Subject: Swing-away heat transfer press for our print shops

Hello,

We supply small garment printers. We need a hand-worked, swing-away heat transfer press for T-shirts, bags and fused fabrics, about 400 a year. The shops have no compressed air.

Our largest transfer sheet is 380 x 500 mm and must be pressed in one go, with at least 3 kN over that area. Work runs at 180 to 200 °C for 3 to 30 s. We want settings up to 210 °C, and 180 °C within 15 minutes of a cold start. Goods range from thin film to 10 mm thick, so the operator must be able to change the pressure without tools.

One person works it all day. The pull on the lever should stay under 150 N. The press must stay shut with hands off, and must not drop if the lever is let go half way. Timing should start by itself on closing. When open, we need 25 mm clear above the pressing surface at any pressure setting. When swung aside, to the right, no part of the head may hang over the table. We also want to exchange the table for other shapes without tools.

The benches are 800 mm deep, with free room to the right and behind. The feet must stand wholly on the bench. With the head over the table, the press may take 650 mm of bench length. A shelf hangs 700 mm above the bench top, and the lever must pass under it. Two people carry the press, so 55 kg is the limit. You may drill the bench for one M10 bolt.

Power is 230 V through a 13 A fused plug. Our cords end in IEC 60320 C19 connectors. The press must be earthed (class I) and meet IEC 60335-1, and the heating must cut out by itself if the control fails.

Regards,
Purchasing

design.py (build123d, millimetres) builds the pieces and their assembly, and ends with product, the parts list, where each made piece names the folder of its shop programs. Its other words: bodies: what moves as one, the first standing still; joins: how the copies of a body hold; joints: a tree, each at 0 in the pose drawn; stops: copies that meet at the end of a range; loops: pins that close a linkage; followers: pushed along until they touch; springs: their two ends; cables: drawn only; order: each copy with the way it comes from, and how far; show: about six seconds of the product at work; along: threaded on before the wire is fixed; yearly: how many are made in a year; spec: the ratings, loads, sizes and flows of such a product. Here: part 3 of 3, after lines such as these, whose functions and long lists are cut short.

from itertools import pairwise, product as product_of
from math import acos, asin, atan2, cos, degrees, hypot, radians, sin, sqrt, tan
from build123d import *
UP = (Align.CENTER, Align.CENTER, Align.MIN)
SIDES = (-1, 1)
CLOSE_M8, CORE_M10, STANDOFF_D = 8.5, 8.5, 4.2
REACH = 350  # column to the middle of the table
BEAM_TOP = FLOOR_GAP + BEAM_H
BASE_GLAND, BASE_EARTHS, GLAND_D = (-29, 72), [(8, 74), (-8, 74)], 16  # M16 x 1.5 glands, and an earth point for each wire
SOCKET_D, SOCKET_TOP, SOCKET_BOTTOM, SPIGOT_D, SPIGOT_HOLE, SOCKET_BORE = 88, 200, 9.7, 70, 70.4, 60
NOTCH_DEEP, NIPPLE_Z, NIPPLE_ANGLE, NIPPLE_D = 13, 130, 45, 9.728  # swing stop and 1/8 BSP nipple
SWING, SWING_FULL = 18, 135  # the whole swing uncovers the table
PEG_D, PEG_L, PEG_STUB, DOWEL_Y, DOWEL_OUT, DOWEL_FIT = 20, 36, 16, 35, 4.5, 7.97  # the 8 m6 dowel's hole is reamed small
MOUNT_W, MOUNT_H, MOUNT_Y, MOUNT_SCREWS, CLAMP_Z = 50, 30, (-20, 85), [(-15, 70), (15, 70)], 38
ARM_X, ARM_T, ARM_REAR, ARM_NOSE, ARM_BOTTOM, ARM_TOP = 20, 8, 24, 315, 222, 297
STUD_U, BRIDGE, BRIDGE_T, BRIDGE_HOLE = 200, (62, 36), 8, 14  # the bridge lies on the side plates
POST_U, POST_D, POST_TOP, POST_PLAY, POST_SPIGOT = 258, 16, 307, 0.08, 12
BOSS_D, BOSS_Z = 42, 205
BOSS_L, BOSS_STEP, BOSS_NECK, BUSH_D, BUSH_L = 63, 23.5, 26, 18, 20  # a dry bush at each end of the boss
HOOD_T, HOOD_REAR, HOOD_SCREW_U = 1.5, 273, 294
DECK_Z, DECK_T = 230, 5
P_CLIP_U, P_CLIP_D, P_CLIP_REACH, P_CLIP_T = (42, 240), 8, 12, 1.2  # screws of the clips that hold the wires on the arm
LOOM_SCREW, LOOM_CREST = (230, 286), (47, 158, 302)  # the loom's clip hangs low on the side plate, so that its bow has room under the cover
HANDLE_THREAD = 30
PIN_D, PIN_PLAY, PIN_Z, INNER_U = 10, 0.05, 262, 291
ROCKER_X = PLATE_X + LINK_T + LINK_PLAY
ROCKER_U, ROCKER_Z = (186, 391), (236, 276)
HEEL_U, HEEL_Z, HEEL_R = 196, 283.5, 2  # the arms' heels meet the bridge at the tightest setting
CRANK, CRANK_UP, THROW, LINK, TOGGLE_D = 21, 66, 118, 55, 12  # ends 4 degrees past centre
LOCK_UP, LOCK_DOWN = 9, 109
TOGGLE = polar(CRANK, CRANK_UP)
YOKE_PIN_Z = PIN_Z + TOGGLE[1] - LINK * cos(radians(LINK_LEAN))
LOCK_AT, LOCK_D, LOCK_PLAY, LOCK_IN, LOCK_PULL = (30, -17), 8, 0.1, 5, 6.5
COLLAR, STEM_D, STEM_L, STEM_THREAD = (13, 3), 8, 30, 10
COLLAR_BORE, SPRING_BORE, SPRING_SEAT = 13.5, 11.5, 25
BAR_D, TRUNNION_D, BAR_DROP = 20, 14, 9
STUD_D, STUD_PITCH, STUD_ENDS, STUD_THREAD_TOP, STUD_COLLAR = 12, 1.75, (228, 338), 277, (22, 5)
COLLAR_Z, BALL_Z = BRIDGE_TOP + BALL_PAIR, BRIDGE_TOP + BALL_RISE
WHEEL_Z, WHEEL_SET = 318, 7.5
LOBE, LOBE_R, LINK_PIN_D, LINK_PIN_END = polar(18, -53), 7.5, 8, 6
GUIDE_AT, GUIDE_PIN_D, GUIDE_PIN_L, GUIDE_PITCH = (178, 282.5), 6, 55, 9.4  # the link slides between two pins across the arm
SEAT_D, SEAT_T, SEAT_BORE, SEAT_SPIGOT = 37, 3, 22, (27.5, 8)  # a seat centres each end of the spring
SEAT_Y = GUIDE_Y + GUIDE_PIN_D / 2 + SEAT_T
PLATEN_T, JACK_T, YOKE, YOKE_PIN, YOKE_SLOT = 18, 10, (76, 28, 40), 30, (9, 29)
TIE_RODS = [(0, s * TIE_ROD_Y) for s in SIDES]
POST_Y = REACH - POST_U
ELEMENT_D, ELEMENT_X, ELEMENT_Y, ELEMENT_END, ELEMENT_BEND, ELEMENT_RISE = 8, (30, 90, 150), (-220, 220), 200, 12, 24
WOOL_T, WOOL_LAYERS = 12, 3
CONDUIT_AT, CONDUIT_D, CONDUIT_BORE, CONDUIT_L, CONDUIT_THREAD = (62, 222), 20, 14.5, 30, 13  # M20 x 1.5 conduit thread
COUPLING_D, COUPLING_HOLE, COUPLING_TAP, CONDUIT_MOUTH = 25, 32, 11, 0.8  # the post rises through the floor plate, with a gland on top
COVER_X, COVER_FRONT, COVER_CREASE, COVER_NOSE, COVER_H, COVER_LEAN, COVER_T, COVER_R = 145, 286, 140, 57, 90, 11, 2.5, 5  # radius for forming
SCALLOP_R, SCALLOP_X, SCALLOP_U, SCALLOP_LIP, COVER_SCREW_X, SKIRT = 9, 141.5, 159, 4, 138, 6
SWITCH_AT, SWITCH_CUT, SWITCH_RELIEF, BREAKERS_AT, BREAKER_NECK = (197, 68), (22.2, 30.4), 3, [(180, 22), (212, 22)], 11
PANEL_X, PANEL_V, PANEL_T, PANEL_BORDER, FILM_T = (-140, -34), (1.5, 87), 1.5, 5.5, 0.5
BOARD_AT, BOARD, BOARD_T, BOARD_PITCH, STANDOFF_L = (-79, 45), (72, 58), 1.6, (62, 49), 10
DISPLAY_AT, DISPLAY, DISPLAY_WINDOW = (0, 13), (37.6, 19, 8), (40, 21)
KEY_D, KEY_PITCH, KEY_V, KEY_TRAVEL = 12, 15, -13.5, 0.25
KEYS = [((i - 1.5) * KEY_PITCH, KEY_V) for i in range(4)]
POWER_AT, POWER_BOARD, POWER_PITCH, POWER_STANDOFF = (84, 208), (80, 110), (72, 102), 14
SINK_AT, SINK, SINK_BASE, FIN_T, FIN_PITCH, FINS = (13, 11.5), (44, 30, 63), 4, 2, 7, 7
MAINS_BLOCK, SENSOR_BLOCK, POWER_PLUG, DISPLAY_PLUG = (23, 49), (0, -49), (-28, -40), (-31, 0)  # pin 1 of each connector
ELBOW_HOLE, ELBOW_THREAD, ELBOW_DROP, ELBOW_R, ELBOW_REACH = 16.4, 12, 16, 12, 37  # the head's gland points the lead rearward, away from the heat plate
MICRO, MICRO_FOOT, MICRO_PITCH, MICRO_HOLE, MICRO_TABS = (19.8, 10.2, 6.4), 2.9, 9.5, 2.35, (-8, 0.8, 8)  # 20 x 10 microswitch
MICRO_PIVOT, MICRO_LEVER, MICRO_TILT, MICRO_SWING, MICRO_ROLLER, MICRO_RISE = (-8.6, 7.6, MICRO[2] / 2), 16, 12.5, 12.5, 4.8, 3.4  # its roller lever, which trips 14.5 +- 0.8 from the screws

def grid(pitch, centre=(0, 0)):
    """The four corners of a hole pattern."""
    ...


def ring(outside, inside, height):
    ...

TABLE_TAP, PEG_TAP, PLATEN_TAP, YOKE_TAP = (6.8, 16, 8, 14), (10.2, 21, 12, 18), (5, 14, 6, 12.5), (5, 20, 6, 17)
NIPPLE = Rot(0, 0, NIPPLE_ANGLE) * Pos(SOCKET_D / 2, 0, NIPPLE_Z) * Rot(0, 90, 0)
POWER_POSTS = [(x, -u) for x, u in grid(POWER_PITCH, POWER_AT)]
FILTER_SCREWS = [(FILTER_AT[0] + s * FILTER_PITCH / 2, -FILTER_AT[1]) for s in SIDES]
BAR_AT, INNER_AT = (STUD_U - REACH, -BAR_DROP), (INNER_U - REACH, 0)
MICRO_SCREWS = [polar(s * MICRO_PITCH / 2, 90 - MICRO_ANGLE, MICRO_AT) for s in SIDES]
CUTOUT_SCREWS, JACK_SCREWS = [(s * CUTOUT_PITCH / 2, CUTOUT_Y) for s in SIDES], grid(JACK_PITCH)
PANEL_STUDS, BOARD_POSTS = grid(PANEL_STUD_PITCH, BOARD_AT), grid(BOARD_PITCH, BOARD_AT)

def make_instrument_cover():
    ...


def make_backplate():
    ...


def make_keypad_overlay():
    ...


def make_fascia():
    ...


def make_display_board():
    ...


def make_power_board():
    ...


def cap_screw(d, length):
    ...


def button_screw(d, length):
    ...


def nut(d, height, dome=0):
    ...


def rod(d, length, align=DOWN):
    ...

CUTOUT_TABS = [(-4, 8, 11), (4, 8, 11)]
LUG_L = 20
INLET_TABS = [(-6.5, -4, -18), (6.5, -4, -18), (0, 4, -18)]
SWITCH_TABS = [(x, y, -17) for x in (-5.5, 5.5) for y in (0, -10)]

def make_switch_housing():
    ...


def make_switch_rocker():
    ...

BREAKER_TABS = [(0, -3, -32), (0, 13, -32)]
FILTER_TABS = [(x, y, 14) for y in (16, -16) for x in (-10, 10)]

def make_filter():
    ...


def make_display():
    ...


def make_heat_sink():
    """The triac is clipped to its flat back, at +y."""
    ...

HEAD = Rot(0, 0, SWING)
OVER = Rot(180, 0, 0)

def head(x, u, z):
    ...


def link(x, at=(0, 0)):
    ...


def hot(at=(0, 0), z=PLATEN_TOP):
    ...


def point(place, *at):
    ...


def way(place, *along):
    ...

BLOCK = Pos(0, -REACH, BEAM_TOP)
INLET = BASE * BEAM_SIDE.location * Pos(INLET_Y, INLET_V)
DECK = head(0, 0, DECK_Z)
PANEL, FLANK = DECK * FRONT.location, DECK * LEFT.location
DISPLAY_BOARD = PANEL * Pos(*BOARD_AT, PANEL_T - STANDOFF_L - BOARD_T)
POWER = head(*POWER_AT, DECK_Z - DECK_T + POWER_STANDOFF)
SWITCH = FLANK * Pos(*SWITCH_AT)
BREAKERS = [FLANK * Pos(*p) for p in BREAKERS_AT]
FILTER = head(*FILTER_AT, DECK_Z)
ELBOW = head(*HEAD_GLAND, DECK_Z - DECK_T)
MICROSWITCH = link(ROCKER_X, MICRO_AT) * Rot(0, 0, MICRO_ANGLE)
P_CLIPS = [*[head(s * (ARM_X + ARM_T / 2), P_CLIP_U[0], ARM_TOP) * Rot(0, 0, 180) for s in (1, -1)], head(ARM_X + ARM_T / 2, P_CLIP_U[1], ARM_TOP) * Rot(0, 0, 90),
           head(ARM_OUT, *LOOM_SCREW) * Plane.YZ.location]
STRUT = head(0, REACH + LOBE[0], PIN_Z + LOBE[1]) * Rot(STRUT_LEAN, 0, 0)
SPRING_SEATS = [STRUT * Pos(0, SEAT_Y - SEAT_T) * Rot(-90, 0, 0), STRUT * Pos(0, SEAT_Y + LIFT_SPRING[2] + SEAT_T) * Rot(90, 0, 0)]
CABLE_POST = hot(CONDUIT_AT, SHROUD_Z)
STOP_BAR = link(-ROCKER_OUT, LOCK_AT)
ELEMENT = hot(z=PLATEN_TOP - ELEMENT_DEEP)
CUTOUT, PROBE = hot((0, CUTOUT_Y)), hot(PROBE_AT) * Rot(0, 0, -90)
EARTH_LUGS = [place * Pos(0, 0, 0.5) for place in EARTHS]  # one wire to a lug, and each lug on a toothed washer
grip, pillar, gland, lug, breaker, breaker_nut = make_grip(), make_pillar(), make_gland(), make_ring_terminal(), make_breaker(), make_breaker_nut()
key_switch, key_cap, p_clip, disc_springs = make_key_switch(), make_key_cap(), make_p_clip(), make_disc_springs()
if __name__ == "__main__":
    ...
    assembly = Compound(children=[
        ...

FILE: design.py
        *[link(ROCKER_X - MICRO[2], p) * cap_screw(2, 10) for p in MICRO_SCREWS],  # Microswitch screw
        DECK * make_instrument_cover(),  # Instrument cover-1

        *[head(s * COVER_SCREW_X, SCALLOP_U, DECK_Z + COVER_T) * cap_screw(4, 8) for s in SIDES],  # Cover screw
        SWITCH * make_switch_housing(),  # Mains switch-1
        SWITCH * make_switch_rocker(),  # Mains switch rocker-1
        *[place * breaker for place in BREAKERS],  # Breaker
        *[place * breaker_nut for place in BREAKERS],  # Breaker nut
        PANEL * make_backplate(),  # Backplate-1
        PANEL * Pos(0, 0, PANEL_T) * make_keypad_overlay(),  # Keypad overlay-1
        PANEL * make_fascia(),  # Fascia-1
        *[PANEL * Pos(*p, PANEL_T) * OVER * rod(3, 10, UP) for p in PANEL_STUDS],  # Panel stud
        *[PANEL * Pos(*p, -COVER_T) * OVER * nut(3, 4) for p in PANEL_STUDS],  # Panel nut
        *[PANEL * Pos(*p, PANEL_T) * OVER * ring(STANDOFF_D, 3, STANDOFF_L) for p in BOARD_POSTS],  # Display standoff
        DISPLAY_BOARD * make_display_board(),  # Display board-1
        *[DISPLAY_BOARD * Pos(*p) * OVER * button_screw(3, 8) for p in grid(BOARD_PITCH)],  # Display board screw
        DISPLAY_BOARD * Pos(*DISPLAY_AT, BOARD_T) * make_display(),  # Display-1
        *[DISPLAY_BOARD * Pos(*p, BOARD_T) * key_switch for p in KEYS],  # Key switch
        *[DISPLAY_BOARD * Pos(*p, BOARD_T) * key_cap for p in KEYS],  # Key cap
        *[DECK * Pos(*p, -DECK_T) * ring(STANDOFF_D, 3, POWER_STANDOFF) for p in POWER_POSTS],  # Power standoff
        POWER * make_power_board(),  # Power board-1
        *[POWER * Pos(*p, BOARD_T) * button_screw(3, 8) for p in grid(POWER_PITCH)],  # Power board screw
        POWER * Pos(*SINK_AT, BOARD_T) * make_heat_sink(),  # Heat sink-1
        FILTER * make_filter(),  # Mains filter-1
        *[DECK * Pos(*p, 1) * button_screw(4, 6) for p in FILTER_SCREWS],  # Filter screw
    ])

GREY, DARK, ZINC, BLACK = "light grey paint", "dark grey paint", "zinc steel", "black plastic"
S235, S355, DC01, FREE_CUTTING = "mild steel S235", "structural steel S355", "steel DC01", "free-cutting steel 11SMnPb30"
A356, ALUMINIUM, ACETAL = "aluminium A356", "aluminium 6061-T6", "acetal (POM)"
MADE = [
    (S355, GREY, ["Beam", "Tie plate", "Socket", "Column", "Side plate", "Swing arm", "Floor plate"]),  # the folded ones are S355MC
    (S355, ZINC, ["Pivot arm", "Pivot plate", "Lever", "Toggle cam", "Jacking plate", "Guide post", "Bridge", "Spring link", "Link pin"]),
    (S235, GREY, ["End plate", "Guide boss"]),
    (S235, ZINC, ["Spacer", "Stop block"]),
    (DC01, GREY, ["Terminal cover", "Toggle cover"]),
    (DC01, DARK, ["Insulation cover", "Backplate"]),
    ("alloy steel 42CrMo4", ZINC, ["Inner pin", "Outer pin", "Toggle pin", "Yoke pin", "Thrust bar", "Adjusting stud", "Stop bar"]),  # as sold, 30 HRC
    (FREE_CUTTING, ZINC, ["Table peg", "Lock ring", "Cable post", "Spring seat"]),
    (A356, GREY, ["Front foot", "Rear foot"]),
    (A356, "aluminium", ["Table"]),
    (ALUMINIUM, "#3a3a3a ptfe", ["Heat plate"]),
    (ALUMINIUM, "aluminium", ["Table block", "Table mount", "Yoke"]),
    (ACETAL, BLACK, ["Swing handle", "Grip"]),
    ("brass C260", "brass", ["Thrust washer"]),
    ("spring steel", "spring steel", ["Lock spring", "Lift spring"]),
    ("silicone", "#b5482f rubber", ["Pad", "Yoke cap"]),  # self-adhesive silicone sponge
    ("PTFE", "white plastic", ["Pillar"]),
    ("felt", "#c9b98a felt", ["Insulation"]),  # mineral wool, good to 600 C
    ("ABS V0", "light grey plastic", ["Instrument cover"]),
    ("PET", "#1f4e8c plastic", ["Keypad overlay", "Fascia"]),
    ("FR4", "green", ["Display board", "Power board"]),
]
STANDARD = {
    "ISO4762 M8x25": ["Foot screw", "Table screw"], "ISO4762 M8x20": ["Mount screw"], "ISO4762 M6x30": ["Stop block screw"],
    "ISO4762 M6x12": ["Flange screw"], "ISO4762 M4x16": ["Bridge screw"], "ISO4762 M4x8": ["Cover screw"], "ISO4762 M2x10": ["Microswitch screw"],
    "ISO7380 M8x40": ["Lever screw"], "ISO7380 M4x8": ["P-clip screw", "Hot earth screw"], "ISO7380 M4x6": ["Terminal cover screw", "Earth screw", "Probe screw", "Filter screw"],
    "ISO7380 M3x8": ["Inlet screw", "Toggle cover screw", "Cut-out screw", "Display board screw", "Power board screw"],
    "ISO10642 M6x25": ["Yoke screw"], "ISO4026 M5x8": ["Ring set screw", "Wheel set screw"], "ISO4026 M5x10": ["Yoke set screw"],
    "ISO4032 M10": ["Handle nut"], "ISO4032 M8": ["Lever nut"], "ISO4032 M4": ["Earth nut"], "ISO10511 M3": ["Panel nut"],
    "ISO4035 M20x1.5": ["Conduit nut"], "DIN1587 M6": ["Dome nut"], "ISO7089 M12": ["Toggle washer"],
    "ROD M10x50": ["Grip stud"], "ROD M10x40": ["Handle stud"], "ROD M6x55": ["Cover stud"], "ISO2338 8x20": ["Table dowel"], "DIN6799 9": ["E-clip"],
    "STUD M4x8": ["Earth stud"], "STUD M3x10": ["Panel stud"], "STANDOFF M3x10": ["Display standoff"], "STANDOFF M3x14": ["Power standoff"],
    "FOOT 14x4": ["Rubber foot"], "GLAND M16": ["Gland"],
}
WASHERS = [  # the toothed ones also cut through the paint, and earth what they hold
    ("toothed lock washer DIN 6798 A4.3", 0.2, ["Lock washer"]), ("toothed lock washer DIN 6798 A6.4", 0.4, ["Flange washer"]),
    ("spring lock washer M3, DIN 127 B", 0.1, ["Cut-out washer"]), ("spring lock washer M6, DIN 127 B", 1, ["Cover washer", "Stop block washer"]),
    ("spring lock washer M8, DIN 127 B", 2, ["Lever washer"]), ("spring lock washer M10, DIN 127 B", 3, ["Handle washer"]),
]


def unit(name, material, finish, grams, *threads):
    return {"bought": name, "material": material, "finish": finish, "grams": grams, **({"threads": list(threads)} if threads else {})}


def thread(male, d, pitch, start, end):
    """Along z between two heights, or between two points."""
    ends = [e if isinstance(e, list) else [0, 0, e] for e in (start, end)]
    return {"male": male, "d": d, "pitch": pitch, "from": ends[0], "to": ends[1]}


MAINS_SWITCH = "lit rocker switch, 2-pole, 16 A 250 V, cut-out 30.2 x 22.2"
BREAKER, LEVER_SWITCH, KEY_SWITCH = "thermal circuit breaker 15 A 250 V, push to reset", "subminiature microswitch with roller lever, 20 x 10, gold contacts, 0.1 A", "tactile switch 12 x 12 with round cap"
UNITS = {
    "Grease nipple": unit("grease nipple 1/8 BSP, straight", "steel", ZINC, 6, thread(True, NIPPLE_D, 0.907, 0, -5.5)),
    "Circlip": {**unit("shaft circlip DIN 471 60 x 2", "spring steel", "blackened steel", 13), "flexible": True},
    "Stop pin": unit("slotted spring pin ISO 8752 10 x 70, heavy duty", "spring steel", "blackened steel", 26),  # 0.5 over size before it is driven in
    "Guide pin": unit("slotted spring pin ISO 8752 6 x 55, heavy duty", "spring steel", "blackened steel", 7.5),
    "Tail pin": unit("slotted spring pin ISO 8752 6 x 30, heavy duty", "spring steel", "blackened steel", 4),
    "Guide bush": unit("wrapped composite bush 16 x 18 x 20", "mild steel strip with sintered bronze and PTFE lining", "tin-plated steel", 8),  # runs dry to 280 C; seat 18 H7
    "Ball washer": unit("spherical washer DIN 6319 C 13", "case-hardened steel", "blackened steel", 7),
    "Ball seat": unit("conical seat DIN 6319 D 14.2", "case-hardened steel", "blackened steel", 10),
    "Jacking screw": unit("shoulder screw 8 x 20, M6, ISO 7379, 12.9", "alloy steel", "blackened steel", 15, thread(True, 6, 1, 0, -11)),
    "Disc springs": unit("seven disc springs DIN 2093 C, 16 x 8.2 x 0.4, in series", "spring steel", "blackened steel", 3.3),
    "Insulating button": unit("heat insulating disc 20 x 8, 500 C, 300 MPa", "mica laminate", "#b8a880 plastic", 5.5),
    "Loom gland": unit("cable gland M16 x 1.5, nickel-plated brass with silicone seal, 200 C", "brass", "nickel", 28, thread(True, GLAND_D, 1.5, 0, -8)),
    "Elbow gland": unit("cable gland M16 x 1.5, 90 degree elbow, for cables of 5 to 10", "PA6", BLACK, 12, thread(True, GLAND_D, 1.5, 0, ELBOW_THREAD)),
    "Gland nut": unit("lock nut for cable glands, M16 x 1.5", "PA6", BLACK, 1.5, thread(False, GLAND_D, 1.5, 0, 5)),
    "P-clip": unit("nylon P-clip 8 mm, 10 wide, M4", "PA6", BLACK, 0.8),
    "Handwheel": unit("lobed handwheel 56, bore 12, with set screw thread", "bakelite", BLACK, 60, thread(False, 5, 0.8, [12.5, 0, WHEEL_SET], [6, 0, WHEEL_SET])),
    "Release knob": unit("lobed knob 30, M6 bush", "bakelite", BLACK, 12, thread(False, 6, 1, 0, 12)),
    "Table knob": unit("lobed knob 40, M8 x 50 steel stud", "steel", BLACK, 40, thread(True, 8, 1.25, 0, -50)),  # phenolic round the stud
    "Inlet": unit("appliance inlet IEC 60320 C20, 16 A 250 V", "PA66 V0", BLACK, 20),
    "Mains switch": unit(MAINS_SWITCH, "PA66 V0", BLACK, 12),
    "Mains switch rocker": unit(MAINS_SWITCH, "PC", "#1fa84a plastic", 4),
    "Breaker": unit(BREAKER, "bakelite", BLACK, 18, thread(True, BREAKER_NECK, 1, -COVER_T, 4)),
    "Breaker nut": unit("knurled panel nut M11 x 1", "brass", "nickel", 4, thread(False, BREAKER_NECK, 1, 0, 3)),
    "Mains filter": unit("mains filter 16 A 250 V", "tinned steel", "tin", 70),
    "Element": unit("sheathed heating element 230 V 2500 W, 8 mm", "stainless steel 304", "stainless steel", 600),
    "Cut-out": unit("thermal cut-out, ceramic bimetal disc, opens at 250 C, 16 A", "steatite ceramic", "white ceramic", 8),
    "Probe": unit("ring temperature probe Pt1000, 260 C", "stainless steel 304", "stainless steel", 1.5),
    "Earth terminal": unit("crimp ring terminal M4, 1.5 mm2, bare", "copper", "tin", 1),
    "Hot earth terminal": unit("crimp ring terminal M4, 1.5 mm2, pure nickel, 650 C", "nickel", "nickel", 1),
    "Earth washer": unit("toothed lock washer DIN 6798 A4.3, A2", "stainless steel 304", "stainless steel", 0.2),
    "Microswitch": unit(LEVER_SWITCH, "PBT", BLACK, 1.6),
    "Microswitch lever": unit(LEVER_SWITCH, "stainless steel 304", "stainless steel", 0.25),
    "Display": unit("LED display, three digits of 14 mm, red", "epoxy", "#701010 plastic", 6),
    "Key switch": unit(KEY_SWITCH, "PA66", BLACK, 1),
    "Key cap": unit(KEY_SWITCH, "ABS", "white plastic", 1),
    "Heat sink": unit("board heat sink 44 x 30 x 63 with solder pins and TOP3 clip, 4 K/W", "aluminium", "black anodised", 92),  # the clip holds the triac
}
PIECES = {
    **{name: {"folder": name.lower().replace(" ", "_"), "material": material, "finish": finish} for material, finish, names in MADE for name in names},
    **{name: {"bought": size} for size, names in STANDARD.items() for name in names},
    **{name: unit(kind, "spring steel" if "lock" in kind else "steel", ZINC, grams) for kind, grams, names in WASHERS for name in names},
    **UNITS,
}


def copies(*items):
    """Copies by name: "Pin" is Pin-1, ("Pin", 3) is Pin-1 to Pin-3."""
    return [n for i in items for n in ([f"{i[0]}-{k + 1}" for k in range(i[1])] if isinstance(i, tuple) else [i if i[-1].isdigit() else f"{i}-1"])]


def put(direction, travel, *items):
    return {"put": [n for i in items for n in ([i] if i[0] == "@" else copies(i))], "from": direction, "travel": travel}


def group(name, *steps):
    return {"group": name, "steps": list(steps)}


def first(item):
    return {"put": copies(item)}


ABOVE, BELOW = [0, 0, 1], [0, 0, -1]
RIGHT_OF, LEFT_OF, AHEAD, BEHIND = way(HEAD, 1, 0, 0), way(HEAD, -1, 0, 0), way(HEAD, 0, -1, 0), way(HEAD, 0, 1, 0)
ASTERN = way(STRUT, 0, 1, 0)
PANEL_OUT, PANEL_IN, FLANK_OUT, FLANK_IN = way(PANEL, 0, 0, 1), way(PANEL, 0, 0, -1), way(FLANK, 0, 0, 1), way(FLANK, 0, 0, -1)
ORDER = [
    first("Beam"), put([0, -1, 0], 20, "End plate-1"), put([0, 1, 0], 20, "End plate-2"), put(BELOW, 20, "Tie plate"), put(ABOVE, 60, "Socket"),
    put(way(NIPPLE, 0, 0, 1), 10, "Grease nipple"), *[put(BELOW, 60, (f"Earth {part}", 2)) for part in ("washer", "terminal", "screw")], put(ABOVE, 15, "Gland-1"),
    put(way(INLET, 0, 0, 1), 30, "Inlet"), put(way(INLET, 0, 0, 1), 15, ("Inlet screw", 2)),
    put(BELOW, 15, "Terminal cover"), put(BELOW, 15, ("Lock washer", 2)), put(BELOW, 15, ("Terminal cover screw", 2)),
    put([0, -1, 0], 20, "Front foot"), put([0, -1, 0], 50, "Foot screw-1", "Foot screw-2"),
    put([0, 1, 0], 20, "Rear foot"), put([0, 1, 0], 50, "Foot screw-3", "Foot screw-4"), put(BELOW, 10, ("Rubber foot", 4)),
    put(BELOW, 60, "Table mount"), put(ABOVE, 25, ("Mount screw", 2)),
    group("table", first("Table block"), put(BELOW, 20, "Table dowel"), put(BELOW, 20, "Table peg"), put(ABOVE, 20, "Table"),
          put(BELOW, 40, ("Table screw", 4)), put(ABOVE, 10, "Pad")),
    put(ABOVE, 45, "@table"), put([1, 0, 0], 50, "Table knob"),
    group("head",
          first("Column"), put(AHEAD, 20, ("Side plate", 2)), put(BELOW, 60, "Guide boss"),
          put(BELOW, 30, "Guide bush-1"), put(ABOVE, 70, "Guide bush-2"), put(BELOW, 210, "Thrust washer"), put(RIGHT_OF, 80, "Stop pin"),
          group("linkage",
                group("lever", first("Pivot plate-1"), put(RIGHT_OF, 10, "Toggle pin"), put(RIGHT_OF, 25, "Toggle washer-1"),
                      group("strut", first("Spring link"), put(AHEAD, 10, "Link pin"), *[put(ASTERN, 150, name) for name in ("Spring seat-1", "Lift spring", "Spring seat-2")],
                            put(way(STRUT, 0, 0, 1), 35, "Tail pin")),
                      put(RIGHT_OF, 30, "@strut"),
                      put(RIGHT_OF, 25, "Toggle cam"), put(RIGHT_OF, 15, "Toggle washer-2"), put(RIGHT_OF, 10, "Spacer-1"),
                      put(RIGHT_OF, 10, "Lever"), put(RIGHT_OF, 10, "Spacer-2"), put(RIGHT_OF, 10, "Pivot plate-2"), put(LEFT_OF, 40, ("Lever screw", 2)),
                      put(RIGHT_OF, 15, ("Lever washer", 2)), put(RIGHT_OF, 15, ("Lever nut", 2)),
                      put(LEFT_OF, 35, "Grip stud"), put(LEFT_OF, 25, "Grip-1"), put(RIGHT_OF, 25, "Grip-2")),
                {"put": ["@lever"]}, put(LEFT_OF, 10, "Pivot arm-1"), put(RIGHT_OF, 10, "Thrust bar"),
                group("switch arm", first("Pivot arm-2"), put(LEFT_OF, 10, "Microswitch", "Microswitch lever"), put(LEFT_OF, 15, ("Microswitch screw", 2))),
                put(RIGHT_OF, 20, "@switch arm"), put(LEFT_OF, 50, "Outer pin"), put(ABOVE, 20, "E-clip"),
                put(LEFT_OF, 15, "Stop bar"), put(LEFT_OF, 45, "Lock spring"), put(LEFT_OF, 45, "Stop block"),
                put(LEFT_OF, 15, "Stop block washer"), put(LEFT_OF, 40, "Stop block screw"), put(LEFT_OF, 15, "Release knob")),
          put(ABOVE, 90, "@linkage"), put(RIGHT_OF, 60, "Inner pin"), put(RIGHT_OF, 60, ("Guide pin", 2)),
          group("bridge", first("Bridge"), *[put(ABOVE, 10, f"Ball {part}") for part in ("seat", "washer")], put(ABOVE, 90, "Adjusting stud"),
                put(BELOW, 75, "Lock ring"), put(BEHIND, 12, "Ring set screw")),
          put(ABOVE, 80, "@bridge"), put(ABOVE, 20, ("Bridge screw", 2)),
          group("heat plate", first("Heat plate"), put(ABOVE, 15, "Element"), put(ABOVE, 10, "Cut-out", "Probe", "Earth washer-8", "Earth washer-9", "Insulating button"),
                put(ABOVE, 10, "Hot earth terminal-2", "Hot earth terminal-3", "Lock washer-3", ("Cut-out washer", 2)),
                put(ABOVE, 15, ("Cut-out screw", 2), "Probe screw", ("Hot earth screw", 2), ("Cover stud", 2)),
                group("hanger", first("Jacking plate"), put(ABOVE, 15, "Guide post"), put(ABOVE, 10, "Yoke"), put(BELOW, 30, ("Yoke screw", 2))),
                put(ABOVE, 50, "@hanger"), put(ABOVE, 10, ("Disc springs", 4)), put(ABOVE, 35, ("Jacking screw", 4)), put(ABOVE, 50, ("Pillar", 6)),
                *[put(ABOVE, 140, f"Insulation-{i + 1}") for i in range(WOOL_LAYERS)],
                group("insulation cover", first("Insulation cover"), put(ABOVE, 12, "Earth stud-2"), put(ABOVE, 20, "Cable post"), put(BELOW, 45, "Conduit nut"),
                      *[put(BELOW, 45, name) for name in ("Earth washer-7", "Hot earth terminal-1", "Earth nut-2")]),
                put(ABOVE, 145, "@insulation cover"), put(ABOVE, 10, ("Cover washer", 2)), put(ABOVE, 10, ("Dome nut", 2))),
          put(BELOW, 110, "@heat plate"), put(LEFT_OF, 80, "Yoke pin"), put(AHEAD, 12, "Yoke set screw"), put(LEFT_OF, 30, "Yoke cap-1"), put(RIGHT_OF, 30, "Yoke cap-2"),
          put(ABOVE, 25, "Toggle cover"), put(ABOVE, 10, ("Toggle cover screw", 2)),
          group("swing arm", first("Swing arm"), put(ABOVE, 20, "Handle stud"), put(ABOVE, 30, "Swing handle"), put(BELOW, 15, "Handle washer"), put(BELOW, 15, "Handle nut")),
          put(LEFT_OF, 20, "@swing arm"), *[put(LEFT_OF, 15, *[f"Flange {part}-{i}" for i in (1, 2, 3)]) for part in ("washer", "screw")],
          group("floor plate", first("Floor plate"), put(BELOW, 15, ("Power standoff", 4), "Elbow gland"), put(ABOVE, 15, "Gland nut")),
          {"put": ["@floor plate"], "path": [[0, 0, 20], way(HEAD, 60, 0, 0)]}, put(ABOVE, 15, "Loom gland"),
          *[put(RIGHT_OF, 15, *[f"Flange {part}-{i}" for i in (4, 5, 6)]) for part in ("washer", "screw")],
          group("power board", first("Power board"), put(ABOVE, 10, "Heat sink")),
          put(ABOVE, 80, "@power board", "Mains filter"), *[put(ABOVE, 10, *[f"Earth {part}-{i}" for i in (3, 4, 5)]) for part in ("washer", "terminal", "screw")],
          put(ABOVE, 10, ("Power board screw", 4), ("Filter screw", 2)), put(ABOVE, 10, ("P-clip", 3)), put(ABOVE, 12, ("P-clip screw", 3)),
          put(RIGHT_OF, 10, "P-clip-4"), put(RIGHT_OF, 12, "P-clip screw-4"),
          group("instrument cover", first("Instrument cover"), put(FLANK_OUT, 30, "Mains switch", "Mains switch rocker"),
                put(FLANK_IN, 15, ("Breaker", 2)), put(FLANK_OUT, 10, ("Breaker nut", 2)),
                group("controller", first("Backplate"), put(PANEL_OUT, 12, ("Panel stud", 4), ("Display standoff", 4), "Earth stud-1"),
                      *[put(PANEL_IN, 12, f"Earth {part}") for part in ("washer-6", "terminal-6", "nut-1")],
                      group("display board", first("Display board"), put(PANEL_OUT, 10, "Display"),
                            *[put(PANEL_OUT, 10, f"Key switch-{i}", f"Key cap-{i}") for i in (1, 2, 3, 4)]),
                      put(PANEL_IN, 15, "@display board"), put(PANEL_IN, 10, ("Display board screw", 4)), put(PANEL_OUT, 10, "Keypad overlay")),
                put(PANEL_OUT, 20, "@controller"), {"put": copies(("Panel nut", 4)), "path": [way(PANEL, 0, 0, -25), [0, 0, -100]]}, put(PANEL_OUT, 10, "Fascia")),
          put(ABOVE, 110, "@instrument cover"), put(ABOVE, 15, ("Cover screw", 2)),
          put(ABOVE, 25, "Handwheel"), put(RIGHT_OF, 12, "Wheel set screw")),
    put(ABOVE, 210, "@head"), put(BELOW, 15, "Circlip"),
]
BODIES = {
    "frame": copies("Beam"),
    "table": copies("Table", "Pad", "Table block", "Table peg", "Table dowel", ("Table screw", 4)),
    "table knob": copies("Table knob"),
    "head": copies("Column", "Thrust washer", "Stop pin", "Circlip", ("Side plate", 2), "Bridge", "Guide boss", ("Guide bush", 2), "Toggle cover",
                   ("Toggle cover screw", 2), "Swing arm", "Floor plate", ("Flange screw", 6), "Swing handle", "Handle stud", "Handle washer", "Handle nut",
                   "Elbow gland", "Gland nut", *[f"Earth {part}-{i}" for part in ("washer", "terminal") for i in (3, 4, 5, 6)], *[f"Earth screw-{i}" for i in (3, 4, 5)], "Earth stud-1", "Earth nut-1",
                   ("Flange washer", 6), ("P-clip", 4), ("P-clip screw", 4), ("Bridge screw", 2), "Ball seat", "Inner pin", ("Guide pin", 2), "Spring seat-1", "Lift spring",
                   "Instrument cover", ("Cover screw", 2), "Mains switch", ("Breaker", 2), ("Breaker nut", 2), "Backplate", "Keypad overlay", "Fascia",
                   ("Panel stud", 4), ("Panel nut", 4), ("Display standoff", 4), "Display board", ("Display board screw", 4), "Display", ("Key switch", 4),
                   ("Power standoff", 4), "Power board", ("Power board screw", 4), "Heat sink", "Mains filter", ("Filter screw", 2)),
    "pivot arms": copies(("Pivot arm", 2), "Outer pin", "E-clip", "Stop block", "Stop block washer", "Stop block screw", "Lock spring", "Microswitch", ("Microswitch screw", 2)),
    "thrust bar": copies("Thrust bar"),
    "stud": copies("Adjusting stud", "Ball washer", "Lock ring", "Handwheel", "Ring set screw", "Wheel set screw"),
    "lever": copies(("Pivot plate", 2), ("Spacer", 2), "Lever", ("Lever screw", 2), ("Lever washer", 2), ("Lever nut", 2), "Grip stud", ("Grip", 2),
                    "Toggle pin", ("Toggle washer", 2)),
    "cam": copies("Toggle cam"),
    "spring link": copies("Spring link", "Link pin", "Spring seat-2", "Tail pin"),
    "stop bar": copies("Stop bar", "Release knob"),
    "heat plate": copies("Heat plate", "Element", "Cut-out", ("Cut-out screw", 2), ("Cut-out washer", 2), "Probe", "Probe screw", "Lock washer-3", "Insulating button",
                         "Jacking plate", ("Jacking screw", 4), ("Disc springs", 4), "Yoke", ("Yoke screw", 2), "Yoke pin", "Yoke set screw", ("Yoke cap", 2), "Guide post", ("Pillar", 6),
                         ("Cover stud", 2), ("Insulation", WOOL_LAYERS), "Insulation cover", ("Cover washer", 2), ("Dome nut", 2), "Cable post", "Conduit nut", "Loom gland",
                         ("Hot earth terminal", 3), ("Hot earth screw", 2), *[f"Earth washer-{i}" for i in (7, 8, 9)], "Earth stud-2", "Earth nut-2"),
    "microswitch lever": copies("Microswitch lever"),
    "rocker": copies("Mains switch rocker"),
    **{f"key {i}": [f"Key cap-{i}"] for i in (1, 2, 3, 4)},
}


def joins(kind, host, *items):
    return [[copy, *copies(host), kind] for copy in copies(*items)]


def joint(name, kind, on, moves, place, axis, **more):
    return {"name": name, "type": kind, "on": on, "moves": moves, "at": point(place), "axis": axis, **more}


def via(body, place, at=(0, 0, 0), along=(0, 0, 1)):
    return [body, point(place, *at), way(place, *along)]


def back(*way_points):
    """The same way, run in the other direction."""
    return [[body, at, [-v for v in along]] for body, at, along in reversed(way_points)]


def tab(body, place, at, along):
    """A wire that leaves a push-on tab."""
    return via(body, place, tuple(Vector(at) + Vector(along) * 7), along)


def wire(colour, *through, d=2.8, coat="silicone rubber"):
    return {"d": d, "finish": f"{colour} {coat}", "through": list(through)}


IN = (0, 0, -1)
LEAD = [via("frame", Pos(*BASE_GLAND, BEAM_TOP - 10)), via("frame", Pos(*BASE_GLAND, BEAM_TOP + 25)), via("frame", Pos(-5, 78, 110), along=(1, 0.2, 0)),
        via("head", head(76, -44, 160), along=(0.2, -0.4, 1)), *[via("head", ELBOW, (0, y, -ELBOW_DROP), (0, -1, 0)) for y in (ELBOW_REACH, ELBOW_R)]]
LEAD_CORES = [*LEAD, *[via("head", ELBOW, (0, 0, z)) for z in (ELBOW_R - ELBOW_DROP, ELBOW_THREAD)]]  # the sheath ends behind the elbow's grip

*OVER_ARM, EDGE_CLIP, LOOM_CLIP = [via("head", place, (0, -P_CLIP_REACH, P_CLIP_D / 2 + P_CLIP_T), (1, 0, 0)) for place in P_CLIPS]

LOOM = [LOOM_CLIP, via("head", head(*LOOM_CREST), along=(0.4, 1, 0)),
        via("heat plate", CABLE_POST, (0, 0, CONDUIT_L + 25), IN), via("heat plate", CABLE_POST, (0, 0, -CONDUIT_THREAD), IN)]
INLET_WIRES = [tab("frame", INLET, p, IN) for p in INLET_TABS]
SWITCH_WIRES = [tab("head", SWITCH, p, IN) for p in SWITCH_TABS]
BREAKER_WIRES = [[tab("head", place, p, IN) for p in BREAKER_TABS] for place in BREAKERS]
FILTER_WIRES = [tab("head", FILTER, p, (0, p[1] / abs(p[1]), 0)) for p in FILTER_TABS]
MAINS_WIRES = [via("head", POWER, (MAINS_BLOCK[0] - 10.16 * i, MAINS_BLOCK[1] + 4, BOARD_T + 4), (0, 1, 0)) for i in range(4)]
SENSOR_WIRES = [via("head", POWER, (SENSOR_BLOCK[0] + 5.08 * i, SENSOR_BLOCK[1] - 4, BOARD_T + 4), (0, -1, 0.5)) for i in range(4)]
MICRO_WIRES = [via("pivot arms", MICROSWITCH, (x, -MICRO_FOOT - 5.5, MICRO[2] / 2), (-0.6, -1, 0)) for x in MICRO_TABS[:2]]  # soldered to common and normally open
ALONG_ARM = [via("pivot arms", head(ROCKER_X - 1.5, 302, ROCKER_Z[1])), via("pivot arms", head(ARM_X - 3, 295, ROCKER_Z[1] + 6), along=(0.2, 1, 0.3)),
             via("head", head(ARM_X - 3, HOOD_REAR - 3, ARM_TOP - 3), along=(0.3, 1, 0.8))]
CUTOUT_WIRES = [tab("heat plate", CUTOUT, p, (0, 1, 0)) for p in CUTOUT_TABS]
ELEMENT_WIRES = [via("heat plate", ELEMENT, (s * ELEMENT_X[0], ELEMENT_END, ELEMENT_RISE - 1), (-s, 0, 0)) for s in SIDES]
*EARTH_WIRES, PROBE_WIRE = [via(body, place, (LUG_L, 0, 2.2), (1, 0, 0.3)) for body, place in zip(["frame"] * 2 + ["head"] * 4 + ["heat plate"] * 4, (*EARTH_LUGS, PROBE))]
TO_LOOM = [via("head", POWER, (-15, 50, 22), (0, -1, 0)), via("head", POWER, (-17, -30, 26), (0, -1, 0.2)), via("head", POWER, (-34, -46, 32), (-1, 0, 0.3)), *LOOM]
OVER_BOARD, BELOW_BOARD = via("head", POWER, (-25, -58, 40), (-1, 0, 1)), via("head", DISPLAY_BOARD, (22, -33, 0))
GLASS = "glass fibre"  # on fine-stranded nickel wire, wherever it comes near the heat plate
CABLES = [
    {"d": 8, "finish": "black silicone rubber", "through": LEAD},  # 3 x 1.5 mm2, gripped by a gland at each end
    {"d": 8, "finish": "#b5482f silicone rubber", "through": LOOM},  # a silicone and glass sleeve, in a long bow from the arm's clip to the plate's gland; the bow's slack takes up the stroke
    *[cable for i, colour in enumerate(("brown", "blue")) for cable in (  # live and neutral: inlet, switch, breaker, filter, power board
        wire(colour, INLET_WIRES[i], *LEAD_CORES, *OVER_ARM, *back(SWITCH_WIRES[2 * i])),
        wire(colour, SWITCH_WIRES[2 * i + 1], *back(BREAKER_WIRES[i][1])),
        wire(colour, BREAKER_WIRES[i][0], *back(FILTER_WIRES[2 + i])),
        wire(colour, FILTER_WIRES[i], *back(MAINS_WIRES[1 + i], *OVER_ARM)))],
    wire("white", MAINS_WIRES[0], *TO_LOOM, *back(CUTOUT_WIRES[1]), coat=GLASS), wire("white", CUTOUT_WIRES[0], *back(ELEMENT_WIRES[0]), coat=GLASS),
    wire("white", MAINS_WIRES[3], *TO_LOOM, *back(ELEMENT_WIRES[1]), coat=GLASS),
    wire("green", INLET_WIRES[2], *back(EARTH_WIRES[0])), wire("green", EARTH_WIRES[1], *LEAD_CORES, *back(EARTH_WIRES[3])),
    wire("green", EARTH_WIRES[2], *TO_LOOM, *back(EARTH_WIRES[8]), coat=GLASS), wire("green", EARTH_WIRES[7], *back(EARTH_WIRES[6]), coat=GLASS),
    wire("green", EARTH_WIRES[4], via("head", head(85, 90, DECK_Z + 25), along=(-1, 0.8, 0.6)), *OVER_ARM, BELOW_BOARD, *back(EARTH_WIRES[5])),
    *[wire(colour, SENSOR_WIRES[2 + i], OVER_BOARD, *LOOM, *back(PROBE_WIRE), d=1.2, coat="PTFE") for i, colour in enumerate(("red", "blue"))],  # in a sleeve of their own
    *[wire("grey", MICRO_WIRES[i], *ALONG_ARM, EDGE_CLIP, *back(SENSOR_WIRES[i], OVER_BOARD), d=1.2) for i in (0, 1)],
    wire("grey", via("head", POWER, (POWER_PLUG[0] + 5, POWER_PLUG[1], BOARD_T + 6)), via("head", head(0, 228, ARM_TOP + 12), along=(-1, 0, 0)),
         via("head", DISPLAY_BOARD, (DISPLAY_PLUG[0], DISPLAY_PLUG[1] + 5, -6)), d=4),  # five cores between the boards
]


def lifting(behind, above, reach):
    """The angle that lifts a point behind and above the inner pin to a height."""
    return degrees(asin(reach / hypot(behind, above)) - atan2(above, behind))


def wheel_angle(rock):
    """The handwheel's angle when the pivot arms have rocked so far forward."""
    bar = (Vector(BAR_AT) - INNER_AT).rotate(Axis.Z, -rock) + (INNER_U, PIN_Z)
    return ((bar - (STUD_U, BALL_Z)).length - (BALL_Z - PIN_Z + BAR_DROP)) / STUD_PITCH * 360


# Clockwise lowers the plate. Shut, it stands 3 above the pad as drawn, 4.8 into it at the tightest, and 11.6 above it at the slackest.
TIGHTEST = wheel_angle(lifting(INNER_U - ROCKER_U[0] - HEEL_R, HEEL_Z - HEEL_R - PIN_Z, ARM_TOP - HEEL_R - PIN_Z))
SLACKEST = wheel_angle(-lifting(INNER_U - POST_U + sqrt(BOSS_D**2 / 4 - ROCKER_X**2), BOSS_Z + BOSS_STEP - PIN_Z, ROCKER_Z[0] - PIN_Z))
SHOW_ROCK = 5
UNSCREW = 14 * 360  # the table knob leaves its thread
PIECES["Heat plate"]["set"] = True
PIECES["Adjusting stud"]["threads"] = [thread(True, STUD_D, STUD_PITCH, STUD_ENDS[0], STUD_THREAD_TOP)]
PIECES["Thrust bar"]["threads"] = [thread(False, STUD_D, STUD_PITCH, [0, -BAR_D / 2, 0], [0, BAR_D / 2, 0])]
PIECES["Table peg"]["threads"] = [thread(True, 12, 1.75, 3, PEG_STUB - 1)]
PIECES["Cable post"]["threads"] = [thread(True, CONDUIT_D, 1.5, -CONDUIT_THREAD, -2.5), thread(False, GLAND_D, 1.5, CONDUIT_L, CONDUIT_L - COUPLING_TAP)]
PIECES["Swing handle"]["threads"] = [thread(False, 10, 1.5, 0, HANDLE_THREAD)]
PIECES["Heat plate"]["threads"] = [thread(False, 6, 1, [*p, PLATEN_T], [*p, PLATEN_T - PLATEN_TAP[3]]) for p in TIE_RODS + JACK_SCREWS]
PIECES["Table block"]["threads"] = [thread(False, 12, 1.75, 0, PEG_TAP[3])]

product = {
    "name": "Swing-away heat transfer press",
    "yearly": 400,
    "pieces": PIECES,
    "bodies": BODIES,
    "joins": [
        *joins("weld", "Beam", ("End plate", 2), "Tie plate", "Socket"), *joins("weld", "Tie plate", "Socket"),  # MIG fillets
        *[j for host in ("Column", "Guide boss") for j in joins("weld", host, ("Side plate", 2))], *joins("weld", "Spring link", "Link pin"),
        *joins("press", "Side plate-2", "Inner pin", ("Guide pin", 2)), *joins("press", "Side plate-1", ("Guide pin", 2)), *joins("press", "Spring link", "Tail pin"),
        *joins("press", "Guide boss", ("Guide bush", 2)), *joins("press", "Column", "Stop pin"), *joins("press", "Table block", "Table dowel"),
        *joins("weld", "Jacking plate", "Guide post"), *joins("stake", "Element", "Heat plate"),
        *joins("press", "Backplate", ("Panel stud", 4), ("Display standoff", 4), "Earth stud-1"),  # self-clinching
        *joins("press", "Floor plate", ("Power standoff", 4)), *joins("press", "Insulation cover", "Earth stud-2"),
        *joins("glue", "Front foot", "Rubber foot-1", "Rubber foot-2"), *joins("glue", "Rear foot", "Rubber foot-3", "Rubber foot-4"),  # self-adhesive
        *joins("glue", "Table", "Pad"), *joins("glue", "Yoke", ("Yoke cap", 2)), *joins("glue", "Backplate", "Keypad overlay"), *joins("glue", "Instrument cover", "Fascia"),
        *joins("snap", "Instrument cover", "Mains switch"),
        *joins("solder", "Display board", "Display", ("Key switch", 4)), *joins("solder", "Power board", "Heat sink"),
    ],
    "joints": [
        joint("swing", "hinge", "frame", "head", Pos(0, 0, SOCKET_TOP), ABOVE, range=[-SWING, SWING_FULL - SWING]),
        joint("table clamp", "screw", "frame", "table knob", Pos(MOUNT_W / 2, -REACH, CLAMP_Z), [1, 0, 0], pitch=1.25, range=[0, UNSCREW], comes_out=True),
        joint("table change", "slide", "frame", "table", BLOCK, ABOVE, range=[0, PEG_L], comes_out=True,
              after={"swing": SWING_FULL - SWING, "table clamp": 3 * 360}, holds_by="hand"),  # lifted off for another table
        joint("rock", "hinge", "head", "pivot arms", link(0, INNER_AT), RIGHT_OF),
        joint("trunnion", "hinge", "pivot arms", "thrust bar", link(0, BAR_AT), RIGHT_OF),
        joint("pressure", "screw", "thrust bar", "stud", link(0, BAR_AT), ABOVE, pitch=STUD_PITCH, range=[TIGHTEST, SLACKEST], after={"lever": LOCK_UP}),
        joint("release", "slide", "pivot arms", "stop bar", STOP_BAR, LEFT_OF, range=[0, LOCK_PULL]),
        joint("lever", "hinge", "pivot arms", "lever", link(0), RIGHT_OF, range=[0, THROW], after={"release": LOCK_PULL, "pressure": 0}, holds_by=["Stop bar-1", "Pivot plate-1"]),
        joint("toggle", "hinge", "lever", "cam", link(0, TOGGLE), RIGHT_OF),
        joint("counterbalance", "hinge", "lever", "spring link", link(0, LOBE), RIGHT_OF),
        joint("lift", "slide", "head", "heat plate", hot((0, POST_Y), BOSS_Z + BOSS_L / 2), ABOVE),
        joint("timer start", "hinge", "pivot arms", "microswitch lever", MICROSWITCH * Pos(*MICRO_PIVOT), RIGHT_OF, range=[0, MICRO_SWING]),
        joint("power", "hinge", "head", "rocker", SWITCH * Pos(0, 0, 1), AHEAD, range=[0, 16]),
        *[joint(f"key {i + 1}", "slide", "head", f"key {i + 1}", DISPLAY_BOARD * Pos(*p, BOARD_T + 2), PANEL_IN, range=[0, KEY_TRAVEL]) for i, p in enumerate(KEYS)],
    ],
    "loops": [
        {"between": ["stud", "head"], "at": point(head(0, STUD_U, BALL_Z)), "type": "ball"},
        {"between": ["spring link", "head"], "at": point(head(0, *GUIDE_AT)), "type": "slot", "axis": RIGHT_OF, "along": ASTERN},
        {"between": ["cam", "heat plate"], "at": point(hot(z=YOKE_PIN_Z)), "axis": RIGHT_OF},
    ],
    "followers": [{"joint": "timer start", "between": ["Microswitch lever-1", "Pivot plate-2"], "toward": -1}],
    "stops": [
        *[{"joint": "swing", "at": a, "between": ["Stop pin-1", "Socket-1"]} for a in (-SWING, SWING_FULL - SWING)],
        *[{"joint": "lever", "at": a, "between": ["Toggle cam-1", "Outer pin-1"]} for a in (0, THROW)],
        {"joint": "release", "at": 0, "between": ["Stop bar-1", "Pivot arm-1"]}, {"joint": "release", "at": LOCK_PULL, "between": ["Stop bar-1", "Stop block-1"]},
        {"joint": "pressure", "at": TIGHTEST, "between": ["Pivot arm-1", "Bridge-1"]}, {"joint": "pressure", "at": SLACKEST, "between": ["Pivot arm-1", "Guide boss-1"]},
    ],
    "springs": [  # the lift spring outweighs plate and lever by 1 to 3 Nm at every angle: let go, the press opens
        {"copy": "Lock spring-1", "from": ["stop bar", point(STOP_BAR, 0, 0, COLLAR[1])], "to": ["pivot arms", point(STOP_BAR, 0, 0, SPRING_SEAT)]},
        {"copy": "Lift spring-1", "from": ["head", point(STRUT, 0, SEAT_Y, 0)], "to": ["spring link", point(SPRING_SEATS[1], 0, 0, SEAT_T)]},
    ],
    "cables": CABLES,
    "spec": {
        "grams": 45000, "volts": 230, "watts": 2500, "hot": {"Element-1": 210},
        "work": [{"drive": "lever", "by": "arm", "out": "lift", "travel": 33, "newtons": 4000}],
        "loads": [{"joint": "lever", "newtons": 200}, {"on": "Pad-1", "newtons": 4000, "way": BELOW}],
    },
    "order": ORDER,
    "show": [
        {"move": {"power": 16}, "seconds": 0.3}, {"light": True, "seconds": 0.2}, {"move": {"swing": -SWING, "lever": 0, "pressure": wheel_angle(SHOW_ROCK)}, "seconds": 1.2},
        {"move": {"release": LOCK_PULL}, "seconds": 0.3}, {"move": {"lever": THROW - SHOW_ROCK - 0.5, "pressure": wheel_angle(SHOW_ROCK)}, "seconds": 1.1}, {"move": {"release": 0}, "seconds": 0.4},
        {"move": {"release": LOCK_PULL}, "seconds": 0.4}, {"move": {"lever": 0, "pressure": wheel_angle(SHOW_ROCK)}, "seconds": 1}, {"move": {"release": 0}, "seconds": 0.2},
        {"move": {"swing": SWING_FULL - SWING}, "seconds": 1.2},
    ],
}
